We sell robot accessories from a catalogue to labs, schools and small electronics shops. Customers want a two-finger pneumatic soft gripper that picks up circuit boards and other light parts by two opposite edges without marking them.

1. Volume: 2,000 a year.
2. Cost: works cost of 80 euros or less, air fittings included. We are a small machining firm that buys in its mouldings and castings. New tooling may cost 60,000 euros in all, and one fitter assembles every unit.
3. Load: 0.3 kg, lifted with an acceleration of 1 g. Assume a friction of 0.6 between rubber and part.
4. Part width: 20 to 75 mm, reset by hand with the gripper still on the robot.
5. Finger movement: each fingertip moves at least 7 mm inward to grip and 7 mm outward to clear the part.
6. Robot: a flat wrist face with four M6 threads on a 40 mm circle, four M6 on 50 mm, or four M5 on 50 mm. One version must fit all three.
7. Reach: the held part hangs at least 160 mm below the wrist face, to clear trays and fixtures. The whole gripper is no longer than 220 mm.
8. Direction: the user can turn the grip by hand a quarter turn each way about the wrist axis, with the air connected.
9. Mass: 450 g or less with its mounting bolts, since many customers own small arms.
10. Air: the customer's controller gives +100 kPa, atmosphere or -80 kPa, and 120 kPa at most. It arrives in one tube, 6 mm outside and 4 mm inside.
11. Duty: up to 300 cycles a minute, and two million cycles for a finger.
12. Service: the user changes a worn finger with hand tools in ten minutes, with the gripper still on the robot.
13. Range: the finger units must also join side by side in wider grippers, each no wider than 35 mm.

The designer's answer:

**Design decisions**

**1. What the grip and the frame must carry.** Lifting 0.3 kg at 1 g takes 0.3 × 2 × 9.81 = 5.9 N. Two pads at a friction of 0.6 share it, so each finger must press with 5.9 / (2 × 0.6) = 4.9 N. For the frame I take 0.4 kg of gripper and 0.3 kg of load, all at the fingertips, with 1 g sideways: 6.9 N.

**2. The reach goes into a rod, not into the fingers.** Long fingers hung close under the wrist would save parts. With disc, bar and finger mount taking 65 mm, a part at 160 mm would sit 95 mm down the finger. The finger's moment of 0.12 N m (decision 5) would press there with only 1.3 N. So the fingers stay short, 41 mm, and a rod sets the height: 102 to the bar, 8 through it, 47 to the finger's exit and 41 to the tip, 198 mm in all. The middle of the pad hangs 179.5 mm down.

The rod is 10 mm stainless steel. At 188 mm below the disc, 6.9 N gives 1.3 N m, or 13 MPa in the rod. Stiffness decides: over the 72 mm between the clamps it bends enough to move the tips about 0.11 mm. A 6 mm rod would move them about 0.8 mm.

**3. Turning the grip without a bearing.** The swivel is set by hand and then stays put, so a slit clamp on the plain rod is enough. Its M4 screw at 2.5 N m pulls with about 3.1 kN. At a friction of 0.15 that holds roughly 0.15 × 2 × 3,100 × 0.005 = 4.7 N m. A 10 N knock on an elbow, about 95 mm out, asks for 1 N m. The same clamp fixes the rod under the disc. Each rod end stands in a 3 mm deep seat, which centres disc and bar and fixes the height. An M5 screw draws the upper end home.

With the clamp alone, bar and fingers, about 230 g, would fall as soon as its screw is eased. So the rod's lower end goes on through the bar as a 6.5 mm spigot, and an M4 screw holds a 9 mm washer on its end. The spigot is 0.2 mm longer than the ledge it passes, so the washer catches the bar but does not clamp it, and the grip still turns. Screw and washer lie in a 3.4 mm recess under the bar, where the brackets can close over them.

**4. Setting the width without wasting stroke.** A row of holes at 10 mm pitch could leave each finger 5 mm from the part, out of a stroke of 8.5 mm. A leadscrew would set any width, but adds mass and cost to a setting that is seldom changed. I use a bar with two pairs of slots. Two M4 screws pull a T-nut up in each bracket and press its head against the bar. At 1.2 N m they clamp with about 3 kN, which gives 450 N of friction at that face alone. The T-slot runs across the bar, so the same screws also lock a side shift of 6.5 mm each way. A millimetre scale helps to set both sides evenly.

The bar is 8 mm thick because head and washer need 5.2 mm. They lie in a 5.5 mm recess over a 2.5 mm ledge, and the clamp can sit flat above them.

**5. A finger that bends one way.** A hinged finger with a cylinder needs pivots and a soft pad as well. A hollow silicone finger is actuator and pad in one. Its pad wall is 4.5 mm thick, or 3.7 mm behind the pad's recesses, and its two ribs have 2 mm flanks, so air stretches the back and the finger curls inward. Vacuum folds the ribs and opens it.

At the neck the air room is 10 × 17 mm, so 100 kPa pushes with 17 N. That acts 6.9 mm behind the middle of the front wall there: 0.12 N m. At mid-pad, 21.5 mm below, this gives about 5.5 N. I count on 5.3 N there and less at the tip.

**6. Keeping the rubber root in, and airtight.** A hose clip or glue would make a finger change slow. Instead the root is shut between a shell and the bracket. At 120 kPa the air pushes the root out with 0.12 × 26 × 20.3 = about 63 N. A waist in the root lies inside a lip of the shell, which takes this force.

The moulding core must leave through the root, so the root has an open mouth. An acetal plug closes it, and its ring squeezes the rubber against shell and bracket. The plug's apron reaches down into the waist and holds the walls out under vacuum. A brass nipple pressed into the shell takes the elbow's torque and the tube's pull, and stays there when the finger is changed.

**7. Air to two fingers that move apart.** One tube feeds a tee, and two branch tubes of about 110 mm arch to swivel elbows on the shells. The tee hangs on its tubes, so it can follow the spacing. The supply tube needs a loop with about 50 mm of slack at the robot's arm. The narrowest bore is 2.5 mm, in the elbows.

**8. Three bolt patterns in one disc.** The holes are staggered so that their counterbores stay apart on a 65 mm disc. Bolts on the 40 mm circle pass the clamp. For the 50 mm circles the upper clamp slides down the rod.

**9. Where the cost aim decides.** Milling each bracket's T-slot from solid would take long at 4,000 a year, so the slot comes with an extruded section. The shell's deep pocket is die-cast for the same reason. Disc, clamps and bar stay machined, which saves tooling money for the four pieces that need it: bracket, shell, finger and plug.

**Making**

- Flange disc, 6061: turned, drilled, tapped.
- Rod clamps and bar, 6061: milled. The clamp is reamed before it is slit.
- Rod, stainless 304: sawn, turned, tapped, ground.
- Brackets, 6063: sawn from the extrusion, notched, drilled, tapped.
- T-nuts, free-cutting steel: sawn from flat bar, bevelled, tapped.
- Shells, A380: die-cast with draft. Hooks are slotted and the port reamed afterwards.
- Fingers, silicone of 60 Shore A: pressed round a core with rounded edges. Its ribs measure about 74 mm round and pass a valley of about 49 mm, so the rubber stretches by about half.
- Root plugs, acetal: injection-moulded with a side pin for the port.
- Air nipples, brass: turned and knurled.
- Bought: screws, washers, elbows with bonded seals, tee and polyurethane tube.

**Assembly**

1. Push the plug into the finger's mouth, apron first.
2. Press the nipple into the shell from inside, then push the root in over its stem.
3. Lean the bracket's foot 6° behind the shell's hooks, swing it shut and fit two M3 screws.
4. Fit seal and elbow at 1 N m. Leak-test at +100 and -80 kPa.
5. Slide in the T-nuts, hang both finger units under the bar and screw the lower clamp on top, centred by a pin in the rod seat.
6. Screw the rod to the disc and bolt the disc to the robot. Fit the upper clamp.
7. Push the hand up the rod to its seat and tighten the pinch screw. Fit the catch screw and its washer from below, then the tubes.

**Service:** turn the elbow aside, undo two M3 screws and unhook the shell. Bracket, spacing and air line stay as they are.

**Check against the brief**

- Volume: the processes suit 2,000 a year.
- Cost, tooling and fitter's time: not costed. Extrusion, die-casting and bought fittings serve them. Before release, quotes for pieces and tools and a timed assembly must be set against 80 euros, 60,000 euros and one fitter's year.
- Load: missed at the tips, to be tested at mid-pad. The estimate is 5.3 N against 4.9 N, a thin margin, and only at mid-pad. I rate the very tips for 0.1 kg. A friction grip is usually given twice the force, so the air room at the neck must grow until it gives 2 × 4.9 × 0.0215 = 0.21 N m; what that takes from stroke and life has to be worked out. On a table only the tips reach a flat board, and even the larger neck gives them at most 0.21 / 0.04 = 5.3 N, not 9.8 N. Must the buyer lift any above 0.1 kg that way? If so, the board must lie on a narrower block about 20 mm high, where mid-pad reaches it.
- Width: met, 16 to 87 mm. Below 16 mm the clamp covers the screws, so the range ends there. To take the hand off the rod, first set the fingers at least 17 mm apart, which lets the washer out.
- Finger movement: to be tested. I expect 8.5 mm inward and 8 mm outward.
- Robot patterns: met, all three. The face has no spigot, so the tool point is taught again after refitting.
- Reach and length: met, 179.5 mm to mid-pad and 198 mm overall.
- Direction: the clamp locks at any angle. The quarter turn with the air on depends on the supply loop and is to be tested.
- Mass: 400 g by estimate, bolts included. To be weighed.
- Air: the connection is met, by push-in fittings for 6 × 4 mm tube. Strength at 120 kPa is to be tested.
- Cycle rate and life: to be tested.
- Finger change: possible on the robot with hand tools. The ten minutes are to be timed.
- Side by side: met, 31 mm wide, with holes for a bolt and dowels.
- No marks: only the silicone pads grip the edges. Whether they leave marks or residue on a board is to be tested.

Still open: the squeezed root pushes the bracket off the shell with an estimated 0.3 kN. The two M3 screws, at 0.5 N m, clamp with about 1.7 kN and share it with the shell's hooks. These hang on walls only 1.5 mm thick; the stress there has to be worked out before release, and the walls thickened if it is too high.

**What can still fall**

One danger remains: the fingers let go when the air fails. A normally closed valve at the robot's arm, opened only to grip or release, must trap the air in the fingers. It needs a switching signal, which the brief does not promise; that, its cost, its effect on the cycle rate and how long the trapped air holds have to be worked out. The hand itself needs holding up only when it is taken off the rod, with the catch screw out.

The model that follows has neither the valve nor the larger neck yet, and both hold up its release.

design.py (build123d, millimetres) builds the pieces and their assembly, and ends with product, the parts list, where each made piece names the folder of its shop programs. Part 1 of 2:

FILE: design.py
"""Two-finger pneumatic soft gripper: rod mount, slotted bar and two bellows finger modules."""

import math

from build123d import *


# Screws (ISO 4762: head diameter, head height, key) and their spring washers (M4 DIN 7980, M5 DIN 127: bore, outside, thickness).
# Rod, pinch and shell screws have no washer and go in with thread-locker, as does the catch screw. Torques in N m: rod 4, foot 4, pinch 2.5, catch 1.2, module 1.2, shell 0.5, elbow 1.
CAP = {4: (7, 4, 3), 5: (8.5, 5, 4), 6: (10, 6, 5)}
WASHER = {4: (4.1, 7, 1.2), 5: (5.1, 9.2, 1.2)}  # pressed flat
WASHER_SPLIT, SPLIT_SLANT = 0.5, 20
KNURLS, KNURL_DEPTH, KNURL_H = 30, 0.2, 3.2  # the straight knurl on the foot screws' heads
ROD_SCREW = (11.2, 3.1, 3, 16)  # ISO 10642 M5: head diameter, head height, key, length
PITCH = {3: 0.5, 4: 0.7, 5: 0.8}
CLEAR = {3: 3.4, 4: 4.5, 5: 5.5, 6: 6.6}
SUNK_HEAD, SUNK_RIM, SUNK_SLOT, SUNK_L = 5.6, 0.35, 0.8, 8  # DIN 963 M3
SINK_D, SINK_RIM, SUNK_BELOW = 6, 0.4, 0.2  # its countersink, and how far the head lies under the face
EDGE = 0.3  # broken edges and lead-ins

# It is bolted to the robot with only the rod on it, when a straight driver reaches every circle. Bolts on 40 pass the clamp;
# for those on 50 the clamp slides down the rod, which stays screwed in its seat and keeps the hand's setting.
DISC_D, DISC_T, DISC_EDGE = 65, 10, 0.5
BOLT_CIRCLES = [(40, 6, 45), (50, 6, 15), (50, 5, 75)]  # diameter, screw, angle of the first hole
COUNTERBORE = {5: (10, 5.4), 6: (11, 6.4)}  # diameter, depth
CLAMP_TAPS = 4  # M5, for the clamp either way round

# Rod and its clamps (SHF10 pattern). Each end of the rod stands on the floor of a bored seat, which centres disc and bar and sets the height.
# The lower clamp is screwed to the bar on the bench, on a setting pin in that seat; the hand then goes up the rod, and one pinch screw holds it.
MOUNT_H = 102  # robot face to bar
ROD_D, ROD_PLAY, ROD_LEAD = 10, 0.02, 0.6
SEAT_DEPTH, SEAT_HOLE = 3, 7  # the hole goes on through the bar
ROD_L, ROD_TAP_DEPTH = MOUNT_H - DISC_T + 2 * SEAT_DEPTH, 12  # M5 in its upper end
CLAMP_D, CLAMP_H, FOOT_T, FOOT_L, FOOT_END, FOOT_PITCH = 20, 10, 4, 43, 7, 32
BOSS_W, PINCH_X, SLIT = 16, 9, 1.2
BOSS_ROOT_R = 3.2  # the cutter's corner between boss and body
PINCH_SEAT, PINCH_BORE = 5, 7.5
UPPER_TURN = 45  # of the upper clamp and the disc against the bar

# Bar
BAR_L, BAR_W, BAR_T, BAR_R = 113, 20, 8, 3
# The catch: a screw and washer on the rod's spigot, which passes the bar's ledge with play, so that the hand turns but cannot fall
CATCH_SCREW, CATCH_WASHER = (7.6, 2.2, 2.5, 8), (4.3, 9, 0.8)  # ISO 7380-1 M4: head diameter, head height, key, length; ISO 7089: bore, outside, thickness
CATCH_BORE, CATCH_DEPTH, CATCH_PLAY = 10, 3.4, 0.2  # their recess under the bar
SPIGOT_D, SPIGOT_L, SPIGOT_TAP_DEPTH = 6.5, BAR_T - SEAT_DEPTH - CATCH_DEPTH + CATCH_PLAY, 10
EAR_W, EAR_ROOT_R = 10, 3.2
SLOT_L, SLOT_W, SLOT_PITCH, RECESS_W, RECESS_DEPTH = 45, 4.2, 10, 7.4, 5.5
SCREW_OUT, SCREW_X = 51.5, 30  # module screws from the middle: most, as set. From 16 to 51.5 the pads' top edges are 16 to 87 apart.
SCREW_IN, SLOT_PLAY = SCREW_OUT - SLOT_L + 4, SLOT_W - 4  # the clamp's boss covers them inside 16, where setting ends
SLOT_FROM, SLOT_TO = SCREW_IN + SLOT_PLAY / 2, SCREW_OUT - SLOT_PLAY / 2
MODULE_TURN = round(math.degrees(math.acos(1 - SLOT_PLAY / SLOT_PITCH)), 1)  # one screw runs ahead of the other until both meet the web
TICK_FROM, TICK_TO, TICK_STEP, TICK_MAJOR, TICK_DEPTH = 15, 50, 1, 5, 0.15

# Finger module. Its origin lies on the bracket's inner face, level with the finger's exit; +x points to the ribs.
MODULE_W, MODULE_H, PLATE_T = 31, 47, 4.5
HEAD_X, HEAD_Z, HEAD_R, HEAD_CORNER = 11.7, 42.7, 6, 1.5
T_W, T_MOUTH, T_LIP, T_SLOPE, T_SIDE_Z, T_APEX_Z = 9.2, 5.4, 1.4, 30, 41.4, 38.7
T_LIP_Z = MODULE_H - T_LIP
STACK_BOLT = (3.5, 42.2, 5)  # x, z, diameter: the bolt that stacks modules side by side
STACK_PIN = (2.25, 16.7, 3, 6)  # x, z, diameter, depth: their dowels
SHELL_SCREW_Y, SHELL_SCREW_Z = 7.5, 31.8
PORT_Z = 18.8
NUT_L, NUT_W, NUT_T = 18, 8.5, 4
NUT_BEVEL = (NUT_W - T_MOUTH) / 2
NUT_SHOULDER = NUT_BEVEL * math.tan(math.radians(T_SLOPE))
SIDE_SHIFT = (MODULE_W + NUT_L) / 2  # the T-slot is open at both ends; it holds the whole nut for 6.5 each way

SHELL_X, SHELL_W, SHELL_H, SHELL_R = 35, 29.4, 27.8, 3
SIDE_DRAFT, TOP_DRAFT, LUG_DRAFT, BLEND = 2, 1, 3, 0.8
TAB_T, TAB_TOP, TAB_R = 4.8, 36, 4
LUG_H, LUG_Y, LUG_R, LUG_CORNER = 8, 10.6, 2.4, 1.4
HOOK_T, HOOK_Y, HOOK_R = 2.2, 13.2, 1.1  # the bracket's tongue goes in behind each hook
TONGUE_Y, NOTCH_H, NOTCH_R, HOOK_PLAY = 12.2, 8.5, 2.2, 0.25
TONGUE_RAMP = 6  # the bracket's foot is a wedge: it enters the hooks leaning this far off the root, and swings shut on the seal without rubbing

ROOT_D, ROOT_W, ROOT_TOP, ROOT_R, ROOT_DRAFT = 28, 24.4, 25.6, 1.5, 1.5
WAIST_D, WAIST_R = 26, 3
KEY_W, KEY_T, KEY_TOP, KEY_R, KEY_DRAFT = 6, 2, 28, 1, 4
MOUTH_X, MOUTH_D, MOUTH_W, MOUTH_R = 18.4, 22.4, 18, 3.2
PLUG_H, PLUG_WALL, PLUG_SIDE, PLUG_DRAFT, PLUG_LEAD = 13.5, 2.2, 3, 1, 1.2
PLUG_TOP, PLUG_LEDGE, ROOT_FLOOR = 24.8, 1, 2.5
APRON_Z, APRON_WALL, APRON_R, HOLLOW_R = 4, 1.5, 0.6, 1.2  # the plug's apron goes down into the waist, and holds its walls out under vacuum
RING_H, RING_RAMP, RING_SQUEEZE = 1.1, 2.4, 0.6  # the plug's sealing ring squeezes the root's wall against the shell by 15 to 25%
LAND_W, LAND_R, LAND_ROOT_R = {-1: 6, 1: 14}, 2, 0.5  # toward the bracket, and round the port: between these lands the plug is as slim as its apron, and the squeezed rubber has room
RING_DISH = (10, 13)  # diameters at its foot and its crest: the ring is dished where the nipple's flange squeezes the same rubber
NIPPLE_D, NIPPLE_PRESS, NIPPLE_PROUD, NIPPLE_FLANGE, FLANGE_T = 9, 0.04, 0.2, 10.5, 0.7  # its knurled neck is pressed into a hole reamed H7
STEM_D, NIPPLE_STEM, NIPPLE_BORE, PORT_DEPTH, PORT_STRETCH, REAM_STOCK = 7.5, 5.5, 3, 6.4, 0.4, 0.1
CORE_TAPER = 0.15  # a side, over each cored hole
ROOT_BACK = PLATE_T + ROOT_D

# Finger, silicone of 60 Shore A: "depth" runs from the pad's face to the ribs, "down" from the pad's top edge to the tip
FINGER_L, FINGER_W, PAD_T, PAD_EDGE = 41, 24, 5.5, 0.8
PAD_X, PAD_DROP = 3.7, 4  # it is moulded straight, and stands so when vented
PAD_L = FINGER_L - PAD_DROP
TAPER_FROM, TAPER_R, TIP_W, TIP_R = 24, 20, 19, 2
RIB_DEPTH, VALLEY_DEPTH, NECK_DEPTH, RIB_R, RIB_EDGE = 29.4, 15.6, 16.5, 3.2, 2.4
BACK_W, BACK_DRAFT = 22.6, 2
SKIRT_L, SKIRT_LAND, SKIRT_END = 2.5, 0.1, 29  # the slope from the pad's rim to the finger's sides
RIBS = [(0, 8), (14.6, 24)]  # each rib's crest, from and to
RIB_FLARE = 1.1  # each flank, from crest to valley
SCOOP, SCOOP_R, NOSE_DEPTH, NOSE_FROM = (18.5, 25.2), 8, 9.5, 21.5
NECK_TOP, NECK_R, VALLEY_R = 0.5, 1.6, 2  # the groove under the root is as good as fully round
NECK_RAMP, NECK_RAMP_R = 30, 2  # the sides run in to the waist on a slope
TREADS, TREAD_FROM, TREAD_PITCH, TREAD_H, TREAD_W, TREAD_DEPTH = 4, -0.6, 6.4, 3.6, 14.5, PAD_EDGE
TREAD_R, SHIELD = 0.6, [(6.8, 25, 0.6), (5.8, 29.5, 5), (0, 33.5, 3)]  # the last recess: across, down, radius
RIB_WALL, CREST_WALL, SIDE_WALL, SOLE_T = 2, 3.2, 2.7, 4.5  # neck and valley stretch by less than half as the core's ribs pass them
CHANNEL_END, CHANNEL_TIP = 30, 9  # down, and depth there
ROOM_EDGE, ROOM_R = 1.6, 1.9  # the air room's side edges, and the least radius of its outline

TRAVEL_IN, TRAVEL_OUT = 8.5, 8  # of the tip: inward at +100 kPa, outward at -80 kPa
TIP_FORCE = {"rated": 3.5, "peak": 4.4}  # newtons against a held tip, at 100 and 120 kPa; the middle of the pad gives 5.3 at 100 kPa
BEND_X, NECK_Z, VALLEY_Z = PAD_X + VALLEY_DEPTH / 2, -1, -PAD_DROP - (RIBS[0][1] + RIBS[1][0]) / 2
NECK_RANGE, STROKES = [-5, 5], 10  # strokes a second at 300 cycles a minute
CURL_RANGE = [round(math.degrees(math.asin((travel - (NECK_Z - VALLEY_Z) * math.sin(math.radians(neck))) / (FINGER_L + VALLEY_Z))) - neck, 1)
              for travel, neck in zip((-TRAVEL_OUT, TRAVEL_IN), NECK_RANGE)]

# Push-in fittings for 6 x 4 tube; their grab rings and seals are left undrawn
TUBE_D, TUBE_BORE = 6, 4
SOCKET_D, SOCKET_L, COLLAR_L, SLEEVE_GAP, SLEEVE_T, SLEEVE_W = 12.2, 9.8, 1.4, 0.4, 1.6, 12.6
SLEEVE_STEM, TUBE_GRIP = 8, 12
SOCKET_END = SOCKET_L + COLLAR_L + SLEEVE_GAP + SLEEVE_T
GASKET_D, GASKET_T, LIP_D, LIP_BORE, LIP_T = 9, 1, 6.8, 5.7, 1.25  # M5 bonded seal: the elbow tightens on its steel ring, which leaves the lip squeezed by 20%
ELBOW_AF, ELBOW_HEX, ELBOW_THREAD, ELBOW_BORE = 8, 8.8, 4, 2.5
ELBOW_D, ELBOW_REACH, ELBOW_RISE, ELBOW_SPIGOT = 9.4, 5.8, 3.2, 3
TEE_D, TEE_ARM, TEE_EYE, TEE_EYE_D, TEE_EYE_HOLE = 10.2, 6.4, 8.3, 6.2, 3.2
TEE_AT, TEE_TILT, TEE_TILT_AXIS = (0, 36.5, 129.3), 15, 28  # it hangs on its tubes
TEE_DRIFT = 10  # as the modules are set apart it sinks, this far off plumb toward the bar
ELBOW_LEAN = {1: 28, -1: 24}  # the swivel elbows follow the tubes
ARCH_TEE, ARCH_ELBOW = 25, 33  # how far a branch tube keeps the direction of each socket; it bends at R25 as set, and at R15 or more at any spacing
SUPPLY_LOOP = [(85, 30), (35, 50)]  # the supply tube's clip on the robot's arm and the crown of its loop: back, and up from the robot face

# The circuit board that is being held. The fingers are set to its width, so that no stroke is lost and all the air's force grips it;
# a board up to 5 wider would spring them open
BOARD_W, BOARD_L, BOARD_T, BOARD_HOLE, BOARD_MARGIN = 2 * (SCREW_X - HEAD_X + PAD_X), 82, 1.6, 3.2, 4.5

# Heights above the table
TIP_Z = 0.3
EXIT_Z = TIP_Z + FINGER_L
BAR_Z = EXIT_Z + MODULE_H
BAR_TOP = BAR_Z + BAR_T
FACE_Z = BAR_TOP + MOUNT_H
DISC_Z = FACE_Z - DISC_T

BASE = (Align.CENTER, Align.CENTER, Align.MIN)
HANG = (Align.CENTER, Align.CENTER, Align.MAX)
PAD_PLANE = Plane((PAD_X, 0, -PAD_DROP), (1, 0, 0), (0, -1, 0))


def tan(degrees):
    return math.tan(math.radians(degrees))


def polar(radius, degrees):
    return radius * math.cos(math.radians(degrees)), radius * math.sin(math.radians(degrees))


def rounded_outline(corners):
    """A sketch through (x, y) or (x, y, radius) corners."""
    with BuildSketch(mode=Mode.PRIVATE) as outline:
        with BuildLine():
            Polyline(*[c[:2] for c in corners], close=True)
        make_face()
        for x, y, radius in (c for c in corners if len(c) == 3):
            fillet(outline.vertices().sort_by_distance((x, y, 0))[0], radius)
    return outline.sketch


def mirrored(half):
    """The corners of a whole outline from those of its +x half."""
    return [*half, *[(-c[0], *c[1:]) for c in reversed(half) if c[0]]]


def bolt_holes():
    """Place and screw size of every robot bolt hole in the disc."""
    return [(polar(circle / 2, first + 90 * k), size) for circle, size, first in BOLT_CIRCLES for k in range(4)]


def make_flange_disc():
    with BuildPart() as disc:
        Cylinder(DISC_D / 2, DISC_T, align=BASE)
        chamfer(disc.edges().filter_by(GeomType.CIRCLE), DISC_EDGE)
        Cylinder(ROD_D / 2, SEAT_DEPTH, align=BASE, mode=Mode.SUBTRACT)
        chamfer(disc.faces().sort_by(Axis.Z)[0].inner_wires()[0].edges(), EDGE)
        with Locations((0, 0, DISC_T)):  # the rod screw lies under the robot face
            CounterSinkHole(CLEAR[5] / 2, ROD_SCREW[0] / 2 + SUNK_BELOW, counter_sink_angle=90)
        for (x, y), size in bolt_holes():
            with Locations(Pos(x, y, 0) * Rot(180, 0, 0)):
                CounterBoreHole(CLEAR[size] / 2, COUNTERBORE[size][0] / 2, COUNTERBORE[size][1])
        with PolarLocations(FOOT_PITCH / 2, CLAMP_TAPS):
            Hole(5 / 2)
    return disc.part


def clamp_outline(foot, root_radius=BOSS_ROOT_R):
    """The round body and the pinch boss, with or without the two-eared foot."""
    with BuildSketch(mode=Mode.PRIVATE) as outline:
        Circle(CLAMP_D / 2)
        Rectangle(PINCH_X + CLAMP_H / 2, BOSS_W, align=(Align.MIN, Align.CENTER))
        if foot:  # its flanks are tangent to the body
            end = Vector(FOOT_END / 2, FOOT_L / 2)
            x, y = polar(CLAMP_D / 2, math.degrees(math.atan2(end.Y, end.X) - math.acos(CLAMP_D / 2 / end.length)))
            add(rounded_outline(mirrored([(end.X, -end.Y), (x, -y), (x, y), (end.X, end.Y)])))
        if root_radius:
            fillet([v for v in outline.vertices() if abs(abs(v.Y) - BOSS_W / 2) < 0.01 and v.X < PINCH_X], root_radius)
    return outline.sketch


def make_rod_clamp():
    with BuildPart() as clamp:
        extrude(clamp_outline(foot=True), FOOT_T, dir=(0, 0, 1))
        extrude(clamp_outline(foot=False), CLAMP_H, dir=(0, 0, 1))
        with BuildSketch(Plane.XZ):  # the boss is rounded about the pinch screw
            with Locations((PINCH_X, CLAMP_H / 2)):
                Rectangle(CLAMP_H, CLAMP_H, align=(Align.MIN, Align.CENTER))
                Circle(CLAMP_H / 2, mode=Mode.SUBTRACT)
        extrude(amount=FOOT_L / 2, both=True, mode=Mode.SUBTRACT)
        Hole(ROD_D / 2)
        chamfer(clamp.edges().filter_by(GeomType.CIRCLE).filter_by(lambda e: e.is_closed), EDGE)
        with GridLocations(0, FOOT_PITCH, 1, 2):
            Hole(CLEAR[5] / 2)
        for start, d in ((-FOOT_L / 2, 4), (0, CLEAR[4]), (PINCH_SEAT, PINCH_BORE)):  # M4 beyond the slit
            with BuildSketch(Plane.XZ.offset(start)):
                with Locations((PINCH_X, CLAMP_H / 2)):
                    Circle(d / 2)
            extrude(amount=FOOT_L, mode=Mode.SUBTRACT)
        Box(CLAMP_D, SLIT, CLAMP_H, align=(Align.MIN, Align.CENTER, Align.MIN), mode=Mode.SUBTRACT)
    return clamp.part


def make_rod():
    with BuildPart() as rod:
        Cylinder((ROD_D - ROD_PLAY) / 2, ROD_L, align=BASE)
        chamfer(rod.edges().filter_by(GeomType.CIRCLE), ROD_LEAD)
        Cylinder(SPIGOT_D / 2, SPIGOT_L, align=HANG)
        chamfer(rod.edges().group_by(Axis.Z)[0], EDGE)
        with Locations((0, 0, ROD_L)):
            Hole(5 / 2, ROD_TAP_DEPTH)  # M5
        with Locations((0, 0, -SPIGOT_L)):
            Cylinder(4 / 2, SPIGOT_TAP_DEPTH, align=BASE, mode=Mode.SUBTRACT)  # M4, for the catch screw
    return rod.part


def bar_corners():
    quarter = [(BAR_L / 2, BAR_W / 2, BAR_R), (EAR_W / 2, BAR_W / 2, EAR_ROOT_R), (EAR_W / 2, FOOT_L / 2, BAR_R)]
    return mirrored([(x, -y, r) for x, y, r in reversed(quarter)] + quarter)


def make_bar():
    with BuildPart() as bar:
        extrude(rounded_outline(bar_corners()), BAR_T)
        with Locations((0, 0, BAR_T)):
            CounterBoreHole(SEAT_HOLE / 2, ROD_D / 2, SEAT_DEPTH)
        Cylinder(CATCH_BORE / 2, CATCH_DEPTH, align=BASE, mode=Mode.SUBTRACT)
        chamfer(bar.edges().group_by(Axis.Z)[0] + bar.edges().group_by(Axis.Z)[-1], EDGE)
        with GridLocations(0, FOOT_PITCH, 1, 2):
            Hole(5 / 2)  # M5, for the clamp
        for width, depth in ((SLOT_W, BAR_T), (RECESS_W, RECESS_DEPTH)):
            with BuildSketch(Plane.XY.offset(BAR_T)):
                with GridLocations(SLOT_FROM + SLOT_TO, SLOT_PITCH, 2, 2):
                    SlotCenterToCenter(SLOT_TO - SLOT_FROM, width)
            extrude(amount=-depth, mode=Mode.SUBTRACT)
        # The scale: a tick a millimetre across the middle web, every fifth across the rims too
        ticks = range(TICK_FROM, TICK_TO + 1, TICK_STEP)
        for places, reach in (([x for x in ticks if x % TICK_MAJOR], SLOT_PITCH / 2), ([x for x in ticks if not x % TICK_MAJOR], BAR_W)):
            with BuildSketch(Plane.XZ):
                with Locations(*[(side * x, BAR_T) for x in places for side in (1, -1)]):
                    RegularPolygon(TICK_DEPTH, 4)
            extrude(amount=reach, both=True, mode=Mode.SUBTRACT)
    return bar.part


def bracket_section():
    """The extruded section, in x and z."""
    shoulder = T_LIP_Z - (T_W - T_MOUTH) / 2 * tan(T_SLOPE)
    slot = mirrored([(0, T_APEX_Z, 1), (T_W / 2, T_SIDE_Z, 0.5), (T_W / 2, shoulder, 0.4), (T_MOUTH / 2, T_LIP_Z), (T_MOUTH / 2, MODULE_H + 1)])
    with BuildSketch(mode=Mode.PRIVATE) as section:
        add(rounded_outline([(0, 0, 0.5), (PLATE_T - LUG_H * tan(TONGUE_RAMP), 0, 0.5), (PLATE_T, LUG_H), (PLATE_T, HEAD_Z - HEAD_R, 0.4),
                             (HEAD_X + HEAD_R, HEAD_Z - HEAD_R, HEAD_R), (HEAD_X + HEAD_R, MODULE_H, HEAD_CORNER), (0, MODULE_H, HEAD_CORNER)]))
        with Locations((HEAD_X, 0)):
            add(rounded_outline(slot), mode=Mode.SUBTRACT)
        with Locations(STACK_BOLT[:2]):
            Circle(STACK_BOLT[2] / 2, mode=Mode.SUBTRACT)
    return section.sketch


BRACKET_TAPS = [(-SHELL_SCREW_Y, SHELL_SCREW_Z), (SHELL_SCREW_Y, SHELL_SCREW_Z), (0, PORT_Z)]  # M3; the last is a spare
NOTCHES = [(LUG_Y - HOOK_PLAY, HOOK_T + HOOK_PLAY), (TONGUE_Y, PLATE_T)]  # from y, to depth


def make_bracket():
    with BuildPart() as bracket:
        extrude(Plane.XZ * bracket_section(), MODULE_W / 2, both=True)
        for y, depth in NOTCHES:  # for the shell's lugs, leaving a tongue on each side
            with BuildSketch(Plane.YZ):
                with GridLocations(2 * y + MODULE_W, 0, 2, 1):
                    RectangleRounded(MODULE_W, 2 * NOTCH_H, NOTCH_R)
            extrude(amount=depth, mode=Mode.SUBTRACT)
        with BuildSketch(Plane.YZ):
            with Locations(*BRACKET_TAPS):
                Circle(3 / 2)
        extrude(amount=PLATE_T, mode=Mode.SUBTRACT)
        x, z, d, depth = STACK_PIN
        with Locations(*[Pos(x, side * MODULE_W / 2, z) * Rot(-90 * side, 0, 0) for side in (1, -1)]):
            Hole(d / 2, depth)
    return bracket.part


def make_t_nut():
    with BuildPart() as nut:
        Box(NUT_W, NUT_L, NUT_T, align=HANG)
        top = nut.faces().sort_by(Axis.Z)[-1]
        chamfer(top.edges(), NUT_BEVEL, NUT_SHOULDER, reference=top)  # shoulders along it, lead-ins at its ends
        with GridLocations(0, SLOT_PITCH, 1, 2):
            Hole(4 / 2)  # M4
    return nut.part


def drafted(x0, x1, width, z0, z1, radius, side, top):
    """A block along x with rounded long edges, which narrows from x0 to x1 by the drafts of its sides and of its top and bottom."""
    run = abs(x1 - x0)
    low, high, half = z0 + run * tan(top), z1 - run * tan(top), width / 2 - run * tan(side)
    with BuildPart(mode=Mode.PRIVATE) as block:
        loft([Plane.YZ.offset(x0) * rounded_outline(mirrored([(width / 2, z0), (width / 2, z1)])),
              Plane.YZ.offset(x1) * rounded_outline(mirrored([(half, low), (half, high)]))], ruled=True)
        if radius:
            fillet([e for e in block.edges() if e.bounding_box().size.X > run / 2], radius)
    return block.part


def waist_outline():
    half = LUG_Y - WAIST_D * tan(SIDE_DRAFT)
    return rounded_outline([(PLATE_T, -LUG_Y), (PLATE_T + WAIST_D, -half, WAIST_R), (PLATE_T + WAIST_D, half, WAIST_R), (PLATE_T, LUG_Y)])


def root_body(below):
    """The finger's root, which is also the room in the shell: a wide head on a waist that passes between the lugs."""
    with BuildPart(mode=Mode.PRIVATE) as root:
        add(drafted(PLATE_T, ROOT_BACK, ROOT_W, LUG_H, ROOT_TOP, ROOT_R, SIDE_DRAFT, ROOT_DRAFT))
        fillet(root.faces().sort_by(Axis.X)[-1].edges(), BLEND)
        extrude(Plane.XY.offset(-below) * waist_outline(), below + LUG_H + ROOT_R, dir=(0, 0, 1))
        add(drafted(PLATE_T, PLATE_T + KEY_T, KEY_W, ROOT_TOP - ROOT_R, KEY_TOP, KEY_R, KEY_DRAFT, KEY_DRAFT))
    return root.part


def shell_outside():
    with BuildPart(mode=Mode.PRIVATE) as box:
        add(drafted(PLATE_T, SHELL_X, SHELL_W, 0, SHELL_H, 0, SIDE_DRAFT, TOP_DRAFT))
        fillet([e for e in box.edges() if e.center().X > PLATE_T + 1], SHELL_R)
    with BuildPart(mode=Mode.PRIVATE) as tab:
        add(drafted(PLATE_T, PLATE_T + TAB_T, SHELL_W, SHELL_H / 2, TAB_TOP, 0, SIDE_DRAFT, SIDE_DRAFT))
        fillet([e for e in tab.edges() if e.center().Z > TAB_TOP - 1 and abs(e.center().Y) > 1], TAB_R)
        fillet(tab.faces().sort_by(Axis.X)[-1].edges().sort_by(Axis.Z)[1:], BLEND)
    with BuildPart(mode=Mode.PRIVATE) as outside:
        add(box.part)
        add(tab.part)
        corner = (PLATE_T + TAB_T, SHELL_H - TAB_T * tan(TOP_DRAFT))
        blend = [(corner[0] - 1, corner[1] - 1), (corner[0] + 2, corner[1] - 1), (corner[0] + 2, corner[1] - 2 * tan(TOP_DRAFT)), (*corner, BLEND), (corner[0], corner[1] + 2), (corner[0] - 1, corner[1] + 2)]
        extrude(Plane.XZ * rounded_outline(blend), SHELL_W / 2 - SHELL_R - 0.5, both=True)
    return outside.part


def shell_lugs():
    """The two lugs as cast, before the hooks are slotted."""
    lean = PLATE_T * tan(LUG_DRAFT)
    with BuildPart(mode=Mode.PRIVATE) as lugs:
        loft([Plane.YZ.offset(x) * rounded_outline([(LUG_Y + s, s), (SHELL_W / 2 - s, s, SHELL_R - s), (SHELL_W / 2 - s, LUG_H - s, LUG_CORNER - s), (LUG_Y + s, LUG_H - s, LUG_R - s)])
              for x, s in ((PLATE_T, 0), (0, lean))], ruled=True)
        fillet(lugs.faces().sort_by(Axis.X)[0].edges(), BLEND)
        mirror(about=Plane.XZ)
    return lugs.part


def shell_holes():
    """The cored holes: the nipple's, with its lead-in, and two countersinks."""
    face, seat = PLATE_T + TAB_T, SUNK_HEAD / 2 + SUNK_BELOW + SUNK_RIM - SINK_RIM
    sink, cored = seat - CLEAR[3] / 2 - CORE_TAPER, NIPPLE_D / 2 - REAM_STOCK
    with BuildPart(mode=Mode.PRIVATE) as holes:
        with Locations(Pos(ROOT_BACK, 0, PORT_Z) * Rot(0, 90, 0)):
            Cone(cored, cored - CORE_TAPER, SHELL_X - ROOT_BACK, align=BASE)
            Cone(NIPPLE_D / 2 + EDGE, NIPPLE_D / 2 - EDGE, 2 * EDGE, align=BASE)
        with Locations(*[Pos(face, y, z) * Rot(0, -90, 0) for y, z in BRACKET_TAPS[:2]]):
            Cone(SINK_D / 2, seat, SINK_RIM, align=BASE)
            with Locations((0, 0, SINK_RIM)):
                Cone(seat, CLEAR[3] / 2 + CORE_TAPER, sink, align=BASE)
            with Locations((0, 0, SINK_RIM + sink)):
                Cone(CLEAR[3] / 2 + CORE_TAPER, CLEAR[3] / 2, TAB_T - SINK_RIM - sink, align=BASE)
    return holes.part


def shell_casting():
    with BuildPart(mode=Mode.PRIVATE) as casting:
        add(shell_outside())
        add(root_body(below=1), mode=Mode.SUBTRACT)
        add(shell_lugs())
        add(shell_holes(), mode=Mode.SUBTRACT)
    return casting.part


def make_shell():
    with BuildPart() as shell:
        add(shell_casting())
        with BuildSketch():
            with Locations(((HOOK_T + PLATE_T) / 2, 0)):
                RectangleRounded(PLATE_T - HOOK_T, 2 * HOOK_Y, HOOK_R)
        extrude(amount=LUG_H, mode=Mode.SUBTRACT)
        with Locations(Pos(ROOT_BACK, 0, PORT_Z) * Rot(0, 90, 0)):
            Cylinder(NIPPLE_D / 2, SHELL_X - ROOT_BACK, align=BASE, mode=Mode.SUBTRACT)
    return shell.part


def on_pad(corners):
    """A sketch in the finger's middle plane from (depth, down) corners."""
    return PAD_PLANE * rounded_outline([(c[0], -c[1], *c[2:]) for c in corners])


def across_pad(depth):
    """The plane at that depth behind the pad's face; its x runs across the finger and its y to the tip."""
    return Plane(PAD_PLANE.from_local_coords((depth, 0, 0)), (0, -1, 0), PAD_PLANE.x_dir)


def back_taper(less=0):
    """The wedge that narrows the ribs toward their crests."""
    with BuildPart(mode=Mode.PRIVATE) as wedge:
        loft([across_pad(depth) * rounded_outline(mirrored([(half, -FINGER_L), (half, FINGER_L)]))
              for depth in (0, RIB_DEPTH + 1) for half in [BACK_W / 2 - less - (depth - PAD_T) * tan(BACK_DRAFT)]], ruled=True)
    return wedge.part


def finger_outside():
    (top1, end1), (top2, end2) = RIBS
    under = -PAD_DROP - NECK_TOP
    with BuildPart(mode=Mode.PRIVATE) as back:  # the root's underside, two bellows ribs and the nose
        extrude(on_pad([(0.4, -2 * PAD_DROP), (RIB_DEPTH, -2 * PAD_DROP), (RIB_DEPTH, under), (NECK_DEPTH, under, NECK_R), (NECK_DEPTH, top1 - RIB_FLARE, NECK_R),
                        (RIB_DEPTH, top1, RIB_R), (RIB_DEPTH, end1, RIB_R), (VALLEY_DEPTH, end1 + RIB_FLARE, VALLEY_R), (VALLEY_DEPTH, top2 - RIB_FLARE, VALLEY_R),
                        (RIB_DEPTH, top2, RIB_R), (RIB_DEPTH, end2, RIB_R), (*SCOOP, SCOOP_R), (NOSE_DEPTH, PAD_L), (0.4, PAD_L)]), FINGER_W, both=True)
        add(back_taper(), mode=Mode.INTERSECT)
        local = PAD_PLANE.to_local_coords
        fillet([e for e in back.edges() if abs(e.center().Y) > 1 and local(e.center()).X > 2 and -PAD_L + 0.1 < local(e.center()).Y < 0.1 - under], RIB_EDGE)
        tongues = []
        for depth, half, end in ((0, FINGER_W / 2 + 0.4, PAD_L - 0.1), (RIB_DEPTH + 1, FINGER_W / 2 - 0.5, PAD_L - 1.5)):
            with BuildSketch(across_pad(depth), mode=Mode.PRIVATE) as tongue:  # the nose is round in plan
                with BuildLine():
                    arc = EllipticalCenterArc((0, NOSE_FROM), half, end - NOSE_FROM, start_angle=0, arc_size=180)
                    Polyline(arc @ 1, (-half, -PAD_L), (half, -PAD_L), arc @ 0)
                make_face()
            tongues.append(tongue.sketch)
        loft(tongues, ruled=True, mode=Mode.INTERSECT)
        split(bisect_by=across_pad(PAD_EDGE))
        for side in (1, -1):  # the neck, as wide as the root's waist
            out, foot = side * (LUG_Y + NECK_RAMP_R), -NECK_TOP - NECK_RAMP_R / tan(NECK_RAMP)
            extrude(Plane.YZ.offset(PLATE_T) * rounded_outline([(side * LUG_Y, LUG_H), (side * LUG_Y, -NECK_TOP, NECK_RAMP_R), (out, foot), (out, LUG_H)]),
                    SHELL_X, dir=(1, -side * tan(SIDE_DRAFT), 0), mode=Mode.SUBTRACT)
        with BuildSketch(Plane.XY.offset(NECK_TOP / 2)):
            Rectangle(2 * SHELL_X, 2 * FINGER_W)
            add(waist_outline(), mode=Mode.SUBTRACT)
        extrude(amount=LUG_H, mode=Mode.SUBTRACT)
    with BuildPart(mode=Mode.PRIVATE) as pad:
        extrude(across_pad(0) * rounded_outline(mirrored([(FINGER_W / 2, 0, TIP_R), (FINGER_W / 2, TAPER_FROM, TAPER_R), (TIP_W / 2, PAD_L, TIP_R)])), PAD_T, dir=PAD_PLANE.x_dir)
        fillet(pad.faces().sort_by(Axis.X)[0].edges(), PAD_EDGE)
        with BuildSketch(across_pad(0)):
            with Locations(*[(0, TREAD_FROM + TREAD_H / 2 + k * TREAD_PITCH) for k in range(TREADS)]):
                RectangleRounded(TREAD_W, TREAD_H, TREAD_R)
            add(rounded_outline(mirrored(SHIELD)))
        extrude(amount=TREAD_DEPTH, mode=Mode.SUBTRACT)
        loft([across_pad(depth) * rounded_outline(mirrored([(half - 1, 2 * SKIRT_LAND), (half, TIP_R), (half, NOSE_FROM), (half - 1.5, SKIRT_END)]))
              for depth, half in ((PAD_T, FINGER_W / 2 - SKIRT_LAND), (PAD_T + SKIRT_L, BACK_W / 2 - 2 * SKIRT_LAND))], ruled=True)
    with BuildPart(mode=Mode.PRIVATE) as outside:
        add(root_body(below=-ROOT_FLOOR))
        add(back.part)
        add(pad.part)
    return outside.part


def mouth_section(z, less=0, radius=None):
    with BuildSketch(Plane.XY.offset(z), mode=Mode.PRIVATE) as section:
        with Locations((MOUTH_X, 0)):
            less += (PLUG_TOP - z) * tan(PLUG_DRAFT)
            RectangleRounded(MOUTH_D - 2 * less, MOUTH_W - 2 * less, radius or MOUTH_R - less)
    return section.sketch


def finger_room():
    # The air room: the plug's mouth, a channel behind the pad and a chamber in each rib, rounded on every edge that flexes
    (top1, end1), (top2, end2) = RIBS
    crest, wall, flare, seat = RIB_DEPTH - CREST_WALL, RIB_WALL, RIB_FLARE, PLUG_TOP - PLUG_H
    back = mouth_section(seat, PLUG_LEDGE).bounding_box().max.X - PAD_X
    floor, top, valley = -PAD_DROP - ROOT_FLOOR, -PAD_DROP - seat, NECK_R + wall
    with BuildPart(mode=Mode.PRIVATE) as room:
        extrude(on_pad([(SOLE_T, top), (back, top), (back, floor, ROOM_R), (NECK_DEPTH - wall, floor, valley), (NECK_DEPTH - wall, top1 + wall - flare, valley),
                        (crest, top1 + wall, ROOM_R), (crest, end1 - wall, ROOM_R), (VALLEY_DEPTH - wall, end1 - wall + flare, valley), (VALLEY_DEPTH - wall, top2 + wall - flare, valley),
                        (crest, top2 + wall, ROOM_R), (crest, end2 - wall, ROOM_R), (SCOOP[0] - wall, SCOOP[1] - wall - 0.3, SCOOP_R),
                        (CHANNEL_TIP, CHANNEL_END, ROOM_R), (SOLE_T, CHANNEL_END, ROOM_R)]), FINGER_W, both=True)
        add(back_taper(less=SIDE_WALL), mode=Mode.INTERSECT)
        fillet([e for e in room.edges() if abs(e.center().Y) > 1 and e.center().Z < seat - 0.1], ROOM_EDGE)
        loft([mouth_section(seat), mouth_section(KEY_TOP)], ruled=True)
    return room.part


def finger_port():
    with BuildPart(mode=Mode.PRIVATE) as port:
        with Locations(Pos(MOUTH_X, 0, PORT_Z) * Rot(0, 90, 0)):
            Cylinder(STEM_D / 2 - PORT_STRETCH, ROOT_BACK - MOUTH_X, align=BASE)  # stretched over the nipple's stem
    return port.part


def make_finger():
    with BuildPart() as finger:
        add(finger_outside())
        add(finger_room(), mode=Mode.SUBTRACT)
        add(finger_port(), mode=Mode.SUBTRACT)
    return finger.part


def plug_land(way):
    """One land backs the nipple's flange, the other bears its thrust; their rounded ends stand on the root's ledge."""
    with BuildPart(mode=Mode.PRIVATE) as land:
        with BuildSketch(Plane.XY.offset(PLUG_TOP)):
            with Locations((MOUTH_X + way * MOUTH_D / 3, 0)):
                RectangleRounded(MOUTH_D / 3, LAND_W[way], LAND_R)
        extrude(amount=-PLUG_H, taper=PLUG_DRAFT)
        fillet(land.faces().sort_by(Axis.Z)[0].edges(), PLUG_LEAD)
    return land.part


def plug_outside():
    with BuildPart(mode=Mode.PRIVATE) as outside:
        ring = PLUG_TOP - RING_H
        shank = extrude(mouth_section(PLUG_TOP, PLUG_LEDGE), APRON_Z - PLUG_TOP, taper=PLUG_DRAFT)
        lands = [plug_land(way) for way in LAND_W]
        add(lands)
        fillet([e for e in new_edges(shank, *lands, combined=outside.part) if e.center().Z < ring], LAND_ROOT_R)
        loft([mouth_section(z, less) for z, less in ((ring - RING_RAMP, PLUG_LEDGE), (ring, -RING_SQUEEZE), (PLUG_TOP, -RING_SQUEEZE))], ruled=True)
        fillet(outside.faces().sort_by(Axis.Z)[0].edges(), APRON_R)
        with Locations(Pos(MOUTH_X + MOUTH_D / 2, 0, PORT_Z) * Rot(0, 90, 0)):
            Cone(*[d / 2 for d in RING_DISH], RING_SQUEEZE, align=BASE, mode=Mode.SUBTRACT)
    return outside.part


def plug_port():
    with BuildPart(mode=Mode.PRIVATE) as port:
        with Locations(Pos(MOUTH_X, 0, PORT_Z) * Rot(0, 90, 0)):
            Cone(STEM_D / 2, STEM_D / 2 + CORE_TAPER, MOUTH_D / 2 + 1, align=BASE)
    return port.part


def make_root_plug():
    # Closes the mouth that the moulding core leaves in the root, and backs the rubber round the port and in the waist
    with BuildPart() as plug:
        add(plug_outside())
        loft([mouth_section(APRON_Z, PLUG_LEDGE + APRON_WALL, HOLLOW_R), mouth_section(PLUG_TOP - PLUG_WALL, PLUG_SIDE, HOLLOW_R)], ruled=True, mode=Mode.SUBTRACT)
        fillet(plug.faces().filter_by(Plane.XY).sort_by(Axis.Z)[-2].edges(), BLEND)
        add(plug_port(), mode=Mode.SUBTRACT)
    return plug.part


NIPPLE_NECK = SHELL_X + NIPPLE_PROUD - ROOT_BACK


def make_air_nipple():
    # Pressed into the shell from inside, at any angle, up to its flange: the knurl takes the elbow's torque and the shell the tube's pull.
    # The flange squeezes the rubber round the port on to the plug by 23%
    with BuildPart() as nipple:
        Cylinder(NIPPLE_FLANGE / 2, FLANGE_T, align=HANG)
        Cylinder((NIPPLE_D + NIPPLE_PRESS) / 2, NIPPLE_NECK, align=BASE)
        Cylinder(STEM_D / 2, FLANGE_T + NIPPLE_STEM, align=HANG)
        chamfer(nipple.edges().group_by(Axis.Z)[0], 2 * EDGE)
        chamfer(nipple.edges().group_by(Axis.Z)[-1], EDGE)
        chamfer(nipple.faces().filter_by(Plane.XY).sort_by(Axis.Z)[1].outer_wire().edges(), EDGE)
        Hole(NIPPLE_BORE / 2)
        with Locations((0, 0, NIPPLE_NECK)):
            Hole(5 / 2, PORT_DEPTH)  # M5 x 0.8 port
    return nipple.part


def make_cap_screw(size, length, knurled=False):
    head, height, key = CAP[size]
    with BuildPart() as screw:
        Cylinder(head / 2, height, align=BASE)
        chamfer(screw.edges().group_by(Axis.Z)[-1], size / 10)
        Cylinder(size / 2, length, align=HANG)
        chamfer(screw.edges().group_by(Axis.Z)[0], 0.12 * size)
        with BuildSketch(Plane.XY.offset(height)):
            RegularPolygon(key / 2, 6, major_radius=False)
        extrude(amount=-0.55 * height, mode=Mode.SUBTRACT)
        if knurled:
            with BuildSketch():
                with PolarLocations(head / 2, KNURLS, start_angle=180 / KNURLS):
                    RegularPolygon(KNURL_DEPTH, 4)
            extrude(amount=KNURL_H, mode=Mode.SUBTRACT)
    return screw.part


def make_rod_screw():
    head, height, key, length = ROD_SCREW
    with BuildPart() as screw:
        Cone(5 / 2, head / 2, height, align=HANG)
        Cylinder(5 / 2, length, align=HANG)
        chamfer(screw.edges().group_by(Axis.Z)[0], 2 * EDGE)
        with BuildSketch():
            RegularPolygon(key / 2, 6, major_radius=False)
        extrude(amount=-0.7 * height, mode=Mode.SUBTRACT)
    return screw.part


def make_catch_screw():
    head, height, key, length = CATCH_SCREW
    with BuildPart() as screw:
        Cylinder(head / 2, height, align=BASE)
        fillet(screw.edges().group_by(Axis.Z)[-1], 0.6 * height)
        Cylinder(4 / 2, length, align=HANG)
        chamfer(screw.edges().group_by(Axis.Z)[0], 2 * EDGE)
        with BuildSketch(Plane.XY.offset(height)):
            RegularPolygon(key / 2, 6, major_radius=False)
        extrude(amount=-0.6 * height, mode=Mode.SUBTRACT)
    return screw.part


def make_sunk_screw():
    with BuildPart() as screw:
        Cylinder(SUNK_HEAD / 2, SUNK_RIM, align=HANG)
        with Locations((0, 0, -SUNK_RIM)):
            Cone(3 / 2, SUNK_HEAD / 2, (SUNK_HEAD - 3) / 2, align=HANG)
        Cylinder(3 / 2, SUNK_L, align=HANG)
        chamfer(screw.edges().group_by(Axis.Z)[0], EDGE)
        Box(SUNK_HEAD, SUNK_SLOT, SUNK_SLOT, align=HANG, mode=Mode.SUBTRACT)
    return screw.part


def make_ring(bore, outside, height):
    with BuildPart() as ring:
        Cylinder(outside / 2, height, align=BASE)
        Hole(bore / 2)
    return ring.part


def make_washer(size):
    bore, outside, height = WASHER[size]
    with BuildPart() as washer:
        add(make_ring(bore, outside, height))
        with Locations(Pos(0, 0, height / 2) * Rot(SPLIT_SLANT, 0, 0)):
            Box(outside, WASHER_SPLIT, 2 * height, align=(Align.MIN, Align.CENTER, Align.CENTER), mode=Mode.SUBTRACT)
    return washer.part


def socket():
    """A push-in socket, standing on z = 0: barrel, the neck that the metal collar sits on, and the oval release sleeve."""
    with BuildPart(mode=Mode.PRIVATE) as barrel:
        Cylinder(SOCKET_D / 2, SOCKET_L, align=BASE)
        fillet(barrel.edges().group_by(Axis.Z)[0], 1.5)
        fillet(barrel.edges().group_by(Axis.Z)[-1], 0.5)
        Cylinder(SLEEVE_STEM / 2, SOCKET_END, align=BASE)
        with BuildSketch(Plane.XY.offset(SOCKET_END)):
            Ellipse(SLEEVE_W / 2, SOCKET_D / 2 - 0.6)
        extrude(amount=-SLEEVE_T)
        fillet(barrel.faces().sort_by(Axis.Z)[-1].edges(), 0.5)
    return barrel.part


def make_elbow_base():
    """Its origin is the face that bears on the gasket."""
    with BuildPart() as base:
        Cylinder(ELBOW_AF / 2 + 0.7, ELBOW_HEX, align=BASE)
        chamfer(base.edges().filter_by(GeomType.CIRCLE), 0.7)
        with BuildSketch():
            RegularPolygon(ELBOW_AF / 2 + 0.05, 6, major_radius=False)
        extrude(amount=ELBOW_HEX, mode=Mode.INTERSECT)
        Cylinder(5 / 2, GASKET_T + ELBOW_THREAD, align=HANG)
        Cylinder(5 / 2, ELBOW_HEX + ELBOW_SPIGOT, align=BASE)  # the spigot that the body swivels on
        Hole(ELBOW_BORE / 2)
    return base.part


def make_elbow_body():
    """Its origin is the corner; the base lies toward -x and the socket points to +z."""
    with BuildPart() as body:
        with Locations(Pos(-ELBOW_REACH, 0, 0) * Rot(0, 90, 0)):
            Cylinder(ELBOW_D / 2, ELBOW_REACH + ELBOW_D / 2, align=BASE)
        fillet(body.edges().group_by(Axis.X)[-1], 3.5)
        fillet(body.edges().group_by(Axis.X)[0], 0.6)
        Cylinder(ELBOW_D / 2 - 0.2, ELBOW_RISE + 1, align=BASE)
        with Locations((0, 0, ELBOW_RISE)):
            add(socket())
        with Locations((0, 0, ELBOW_RISE + SOCKET_END - TUBE_GRIP)):
            Cylinder(TUBE_D / 2, TUBE_GRIP, align=BASE, mode=Mode.SUBTRACT)
        with Locations((0, 0, -TUBE_BORE / 2)):
            Cylinder(TUBE_BORE / 2, SOCKET_END, align=BASE, mode=Mode.SUBTRACT)
        with Locations(Pos(-ELBOW_REACH, 0, 0) * Rot(0, 90, 0)):
            Cylinder(5 / 2, ELBOW_SPIGOT, align=BASE, mode=Mode.SUBTRACT)
            Cylinder(3 / 2, ELBOW_REACH, align=BASE, mode=Mode.SUBTRACT)
    return body.part


TEE_PORTS = {1: Rot(0, 90, 0), -1: Rot(0, -90, 0), 0: Rot(0, 0, 0)}


def make_tee_body():
    with BuildPart() as tee:
        with Locations(TEE_PORTS[1]):
            Cylinder(TEE_D / 2, 2 * TEE_ARM + 2)
        Cylinder(TEE_D / 2 - 0.1, TEE_ARM + 1, align=BASE)
        with Locations(*[port * Pos(0, 0, TEE_ARM) for port in TEE_PORTS.values()]):
            add(socket())
        with BuildSketch(Plane.XZ):  # two mounting eyes on a web
            with Locations((0, TEE_EYE / 2)):
                Rectangle(2 * TEE_EYE, TEE_EYE)
        extrude(amount=1.5, both=True)
        with Locations(*[Pos(side * TEE_EYE, 0, TEE_EYE) * Rot(90, 0, 0) for side in (1, -1)]):
            Cylinder(TEE_EYE_D / 2, SOCKET_D - 0.4)
            Cylinder(TEE_EYE_HOLE / 2, SOCKET_D, mode=Mode.SUBTRACT)
        with Locations(*[port * Pos(0, 0, TEE_ARM + SOCKET_END - TUBE_GRIP) for port in TEE_PORTS.values()]):
            Cylinder(TUBE_D / 2, TUBE_GRIP, align=BASE, mode=Mode.SUBTRACT)
        with Locations(TEE_PORTS[1]):
            Cylinder(TUBE_BORE / 2, 2 * SOCKET_END, mode=Mode.SUBTRACT)
        Cylinder(TUBE_BORE / 2 - 0.1, SOCKET_END, align=BASE, mode=Mode.SUBTRACT)
    return tee.part


def make_board():
    with BuildPart() as board:
        with BuildSketch():
            RectangleRounded(BOARD_W, BOARD_L, 1.5)
            with GridLocations(BOARD_W - 2 * BOARD_MARGIN, BOARD_L - 2 * BOARD_MARGIN, 2, 2):
                Circle(BOARD_HOLE / 2, mode=Mode.SUBTRACT)
        extrude(amount=BOARD_T)
    return board.part


# Places
SIDES = {1: "right", -1: "left"}
MODULE = {side: Rot(0, 0, 90 - 90 * side) * Pos(SCREW_X - HEAD_X, 0, EXIT_Z) for side in SIDES}
UPPER = Pos(0, 0, DISC_Z) * Rot(0, 0, UPPER_TURN)
CLAMPS = [UPPER * Rot(180, 0, 0), Pos(0, 0, BAR_TOP)]
ALONG_X = Rot(0, 90, 0) * Rot(0, 0, 90)
GASKET_X = SHELL_X + NIPPLE_PROUD
ELBOW_X = GASKET_X + GASKET_T
ELBOW = {side: MODULE[side] * Pos(ELBOW_X + ELBOW_HEX + ELBOW_REACH, 0, PORT_Z) * Rot(-side * ELBOW_LEAN[side], 0, 0) for side in SIDES}
TEE = Pos(*TEE_AT) * Rot(0, 0, TEE_TILT_AXIS) * Rot(-TEE_TILT, 0, 0) * Rot(0, 0, -TEE_TILT_AXIS)
TEE_WAY = Vector(0, *polar(1, 270 - TEE_DRIFT))
ELBOW_SOCKETS = {side: ELBOW[side] * Pos(0, 0, ELBOW_RISE) for side in SIDES}
TEE_SOCKETS = {way: TEE * port * Pos(0, 0, TEE_ARM) for way, port in TEE_PORTS.items()}


def along(place, distance):
    return (place * Pos(0, 0, distance)).position


def branch_path(side, spread=0, sink=0):
    """A branch tube between its sockets' mouths, with the module set further out and the tee sunk by so much."""
    tee, elbow = Pos(TEE_WAY * sink) * TEE_SOCKETS[side], Pos(side * spread, 0, 0) * ELBOW_SOCKETS[side]
    with BuildLine() as path:
        Bezier(along(tee, SOCKET_END), along(tee, SOCKET_END + ARCH_TEE), along(elbow, SOCKET_END + ARCH_ELBOW), along(elbow, SOCKET_END))
    return path.wire()


def tee_sink(spread):
    """How far the tee sinks, to half a millimetre, so that the branch tubes keep their length."""
    def length(*setting):
        return sum(branch_path(side, *setting).length for side in SIDES)

    cut = length()
    return min((k / 2 for k in range(-2 * MODULE_H, 2 * MODULE_H)), key=lambda sink: abs(length(spread, sink) - cut))


def supply_points():
    """Body, place and direction along the supply tube: from the robot's arm over in a loop, and down past the disc into the tee."""
    tee = TEE_SOCKETS[0]
    x, y, z = along(tee, SOCKET_END)
    return [*[[body, [x, y + back, FACE_Z + up], [0, -1, 0]] for body, (back, up) in zip(("mount", "bar"), SUPPLY_LOOP)],
            ["bar", [x, y, FACE_Z], [0, 0, -1]],
            *[["tee", list(along(tee, depth)), list(tee.position - along(tee, 1))] for depth in (SOCKET_END, SOCKET_END - TUBE_GRIP)]]

if __name__ == "__main__":
    clamp, bracket, nut, shell, finger = make_rod_clamp(), make_bracket(), make_t_nut(), make_shell(), make_finger()
    plug, nipple, elbow_base, elbow_body = make_root_plug(), make_air_nipple(), make_elbow_base(), make_elbow_body()
    collar, gasket, gasket_ring = make_ring(SLEEVE_STEM, SOCKET_D - 0.8, COLLAR_L), make_ring(LIP_BORE, LIP_D, LIP_T), make_ring(LIP_D, GASKET_D, GASKET_T)
    robot_screw, foot_screw, pinch_screw, module_screw = make_cap_screw(6, 10), make_cap_screw(5, 12, knurled=True), make_cap_screw(4, 12), make_cap_screw(4, 10)
    shell_screw, foot_washer, module_washer = make_sunk_screw(), make_washer(5), make_washer(4)
    modules = list(MODULE.values())
    feet = [place * Pos(0, y * FOOT_PITCH / 2, FOOT_T) for place in CLAMPS for y in (-1, 1)]
    recesses = [Pos(side * SCREW_X, y * SLOT_PITCH / 2, BAR_TOP - RECESS_DEPTH) for side in SIDES for y in (-1, 1)]
    on_collar = Pos(0, 0, SOCKET_L)
    catch = Pos(0, 0, BAR_TOP - SEAT_DEPTH - SPIGOT_L - CATCH_WASHER[2])
    assembly = Compound(children=[
        UPPER * make_flange_disc(),  # Flange disc-1
        *[UPPER * Pos(*at, COUNTERBORE[size][1]) * Rot(180, 0, 0) * robot_screw for at, size in bolt_holes()[:4]],  # Robot screw
        *[place * clamp for place in CLAMPS],  # Rod clamp
        *[place * foot_washer for place in feet],  # Foot washer
        *[place * Pos(0, 0, WASHER[5][2]) * foot_screw for place in feet],  # Foot screw
        *[place * Pos(PINCH_X, -PINCH_SEAT, CLAMP_H / 2) * Rot(90, 0, 0) * pinch_screw for place in CLAMPS],  # Pinch screw
        Pos(0, 0, BAR_TOP - SEAT_DEPTH) * make_rod(),  # Rod-1
        Pos(0, 0, FACE_Z - SUNK_BELOW) * make_rod_screw(),  # Rod screw-1
        catch * make_ring(*CATCH_WASHER),  # Catch washer-1
        catch * Rot(180, 0, 0) * make_catch_screw(),  # Catch screw-1
        Pos(0, 0, BAR_Z) * make_bar(),  # Bar-1
        *[place * module_washer for place in recesses],  # Module washer
        *[place * Pos(0, 0, WASHER[4][2]) * module_screw for place in recesses],  # Module screw
        *[place * Pos(HEAD_X, 0, T_LIP_Z) * nut for place in modules],  # T-nut
        *[place * bracket for place in modules],  # Bracket
        *[place * shell for place in modules],  # Shell
        *[place * Pos(PLATE_T + TAB_T - SUNK_BELOW, y, z) * ALONG_X * shell_screw for place in modules for y, z in BRACKET_TAPS[:2]],  # Shell screw
        *[place * finger for place in modules],  # Finger
        *[place * plug for place in modules],  # Root plug
        *[place * Pos(ROOT_BACK, 0, PORT_Z) * ALONG_X * nipple for place in modules],  # Air nipple
        *[place * Pos(GASKET_X - (LIP_T - GASKET_T) / 2, 0, PORT_Z) * ALONG_X * gasket for place in modules],  # Port gasket
        *[place * Pos(GASKET_X, 0, PORT_Z) * ALONG_X * gasket_ring for place in modules],  # Gasket ring
        *[place * Pos(ELBOW_X, 0, PORT_Z) * ALONG_X * elbow_base for place in modules],  # Elbow base
        *[place * elbow_body for place in ELBOW.values()],  # Elbow body
        *[place * on_collar * collar for place in ELBOW_SOCKETS.values()],  # Elbow collar
        TEE * make_tee_body(),  # Tee body-1
        *[place * on_collar * collar for place in TEE_SOCKETS.values()],  # Tee collar
        Location() * make_board(),  # Circuit board-1
    ])

    ELBOW_UNIT, TEE_UNIT = "push-in swivel elbow PL6-M5, 6 mm tube, -100 kPa to 1 MPa", "push-in union tee PE6, 6 mm tube, -100 kPa to 1 MPa"
    SEAL_UNIT = "bonded seal M5, 5.7 x 9 x 1, nitrile lip in a black steel ring"
    NUMBERED = list(enumerate(SIDES.values(), 1))
    MODULE_PIECES = ["Bracket", "Shell", "Root plug", "Air nipple", "Port gasket", "Gasket ring", "Elbow base", "Elbow body", "Elbow collar"]

    def copies(piece, *numbers):
        return [f"{piece}-{n}" for n in numbers]

    def pair(piece, n):
        return copies(piece, 2 * n - 1, 2 * n)

    def in_module(side, x, z):
        return list((MODULE[side] * Pos(x, 0, z)).position)

    def drive(z, angles):
        lever = (EXIT_Z + z - BOARD_T) / 1000
        return {**{level: round(force * lever, 2) for level, force in TIP_FORCE.items()}, "speed": round(STROKES * (angles[1] - angles[0]))}

    def fingers(bend, curl):
        return {**both("bend", bend), **both("curl", curl)}

    def both(joint, value):
        return {f"{name} {joint}": value for name in SIDES.values()}

    def spaced(spread):
        return {**both("spacing.slide", spread), "tee": tee_sink(spread)}

    OPEN, SHUT = map(fingers, NECK_RANGE, CURL_RANGE)
    product = {
        "name": "Two-finger pneumatic soft gripper",
        "yearly": 2000,
        "pieces": {
            "Flange disc": {"folder": "flange_disc", "material": "aluminium 6061-T6", "finish": "aluminium"},
            "Rod clamp": {"folder": "rod_clamp", "material": "aluminium 6061-T6", "finish": "aluminium"},
            "Rod": {"folder": "rod", "material": "stainless steel 304", "finish": "stainless steel"},
            "Bar": {"folder": "bar", "material": "aluminium 6061-T6", "finish": "aluminium"},
            "Bracket": {"folder": "bracket", "material": "aluminium 6063-T6", "finish": "aluminium"},
            "T-nut": {"folder": "t_nut", "material": "free-cutting steel 11SMnPb30", "finish": "nickel"},
            "Shell": {"folder": "shell", "material": "aluminium A380", "finish": "chrome"},
            "Finger": {"folder": "finger", "material": "silicone", "finish": "black rubber"},
            "Root plug": {"folder": "root_plug", "material": "acetal (POM)", "finish": "white plastic"},
            "Air nipple": {"folder": "air_nipple", "material": "brass C360", "finish": "nickel"},
            "Robot screw": {"bought": "ISO4762 M6x10", "finish": "stainless steel", "hosted": True},
            "Rod screw": {"bought": "ISO10642 M5x16", "finish": "stainless steel"},
            "Catch washer": {"bought": "plain washer ISO 7089 for M4", "material": "stainless steel 304", "finish": "stainless steel", "grams": 0.3},
            "Catch screw": {"bought": "button head screw ISO 7380-1 M4 x 8", "material": "stainless steel 304", "finish": "stainless steel", "grams": 1.4,
                            "threads": [{"male": True, "d": 4, "pitch": PITCH[4], "from": [0, 0, -CATCH_WASHER[2]], "to": [0, 0, -CATCH_SCREW[3]]}]},
            "Foot screw": {"bought": "ISO4762 M5x12", "finish": "stainless steel"},
            "Pinch screw": {"bought": "ISO4762 M4x12", "finish": "stainless steel"},
            "Module screw": {"bought": "ISO4762 M4x10", "finish": "stainless steel"},
            "Shell screw": {"bought": "slotted countersunk screw DIN 963 M3 x 8, with locking patch", "material": "stainless steel 304", "finish": "stainless steel", "grams": 0.5,
                            "threads": [{"male": True, "d": 3, "pitch": PITCH[3], "from": [0, 0, -SUNK_RIM - (SUNK_HEAD - 3) / 2], "to": [0, 0, -SUNK_L]}]},
            "Foot washer": {"bought": "spring lock washer DIN 127 for M5", "material": "stainless steel 304", "finish": "stainless steel", "grams": 0.4},
            "Module washer": {"bought": "spring lock washer DIN 7980 for M4", "material": "stainless steel 304", "finish": "stainless steel", "grams": 0.2},
            "Port gasket": {"bought": SEAL_UNIT, "material": "rubber NBR", "finish": "black rubber", "grams": 0.02},
            "Gasket ring": {"bought": SEAL_UNIT, "material": "steel DC01", "finish": "blackened steel", "grams": 0.2},
            "Elbow base": {"bought": ELBOW_UNIT, "material": "brass C360", "finish": "nickel", "grams": 4,
                           "threads": [{"male": True, "d": 5, "pitch": PITCH[5], "from": [0, 0, -GASKET_T], "to": [0, 0, -GASKET_T - ELBOW_THREAD]}]},
            "Elbow body": {"bought": ELBOW_UNIT, "material": "PBT-GF30", "finish": "#e9e7e4 plastic", "grams": 2},
            "Elbow collar": {"bought": ELBOW_UNIT, "material": "stainless steel 304", "finish": "nickel", "grams": 0.6},
            "Tee body": {"bought": TEE_UNIT, "material": "PBT-GF30", "finish": "#e9e7e4 plastic", "grams": 6},
            "Tee collar": {"bought": TEE_UNIT, "material": "stainless steel 304", "finish": "nickel", "grams": 0.6},
            "Circuit board": {"bought": "bare circuit board 44 x 82 x 1.6, the workpiece", "material": "FR4", "finish": "#1f9d5c plastic", "grams": 12, "prop": True},
        },
        "part_of": "robot arm",
        "stands": False,
        "mounted": ["Flange disc-1", *copies("Robot screw", 1, 2, 3, 4)],
        "bodies": {
            "mount": ["Flange disc-1", "Catch washer-1", "Catch screw-1"],
            "bar": ["Bar-1", "Rod clamp-2", "Pinch screw-2", *copies("Foot screw", 3, 4), *copies("Foot washer", 3, 4)],
            **{f"{name} nut": [f"T-nut-{n}", *pair("Module screw", n), *pair("Module washer", n)] for n, name in NUMBERED},
            **{f"{name} module": [*[f"{piece}-{n}" for piece in MODULE_PIECES], *pair("Shell screw", n)] for n, name in NUMBERED},
            **{f"{name} finger": [f"Finger-{n}"] for n, name in NUMBERED},
            "tee": ["Tee body-1", *copies("Tee collar", 1, 2, 3)],
            "board": ["Circuit board-1"],
        },
        "joins": [
            ["Rod-1", "Rod clamp-1", "clamp"],
            *[[f"Elbow base-{n}", f"Elbow body-{n}", "press"] for n, name in NUMBERED],  # the bought elbow's sealed swivel
            *[[f"Root plug-{n}", f"Finger-{n}", "press"] for n, name in NUMBERED],
            *[[f"Air nipple-{n}", f"Shell-{n}", "press"] for n, name in NUMBERED],
        ],
        # Swivel, spacing (with each module's turn) and shift are set by hand and locked by their screws; air drives each finger's bend and curl.
        # The elbows swivel on their bases too
        "joints": [
            {"name": "swivel", "type": "hinge", "on": "mount", "moves": "bar", "at": [0, 0, BAR_TOP], "axis": [0, 0, 1], "holds_by": ["Rod clamp-2", "Rod-1"]},
            *[{"name": f"{name} spacing", "type": "turn-slide", "on": "bar", "moves": f"{name} nut", "at": [side * SCREW_X, 0, BAR_Z], "axis": [side, 0, 0], "about": [0, 0, 1],
               "range": {"slide": [SCREW_IN - SCREW_X, SCREW_OUT - SCREW_X], "turn": [-MODULE_TURN, MODULE_TURN]},
               "holds_by": [f"Module washer-{2 * n}", "Bar-1"]} for (n, name), side in zip(NUMBERED, SIDES)],
            *[{"name": f"{name} shift", "type": "slide", "on": f"{name} nut", "moves": f"{name} module", "at": [side * SCREW_X, 0, EXIT_Z + T_LIP_Z], "axis": [0, 1, 0],
               "range": [-SIDE_SHIFT, SIDE_SHIFT], "comes_out": True, "holds_by": [f"T-nut-{n}", f"Bracket-{n}"]} for (n, name), side in zip(NUMBERED, SIDES)],
            *[{"name": f"{name} bend", "type": "hinge", "on": f"{name} module", "moves": f"{name} finger", "at": in_module(side, BEND_X, NECK_Z), "axis": [0, side, 0],
               "range": NECK_RANGE, "flexes": f"Finger-{n}"} for (n, name), side in zip(NUMBERED, SIDES)],
            # No axis of the gripper: the tee is captive on its tubes alone, so it turns with the hand and follows the spacing
            {"name": "tee", "type": "slide", "on": "bar", "moves": "tee", "at": list(TEE_AT), "axis": list(TEE_WAY), "slack": True,
             "range": [tee_sink(screws - SCREW_X) for screws in (SCREW_IN, SCREW_OUT)]},
            {"name": "workpiece", "type": "slide", "on": "bar", "moves": "board", "at": [0, 0, 0], "axis": [0, -1, 0], "range": [0, BOARD_L], "loose": True},
        ],
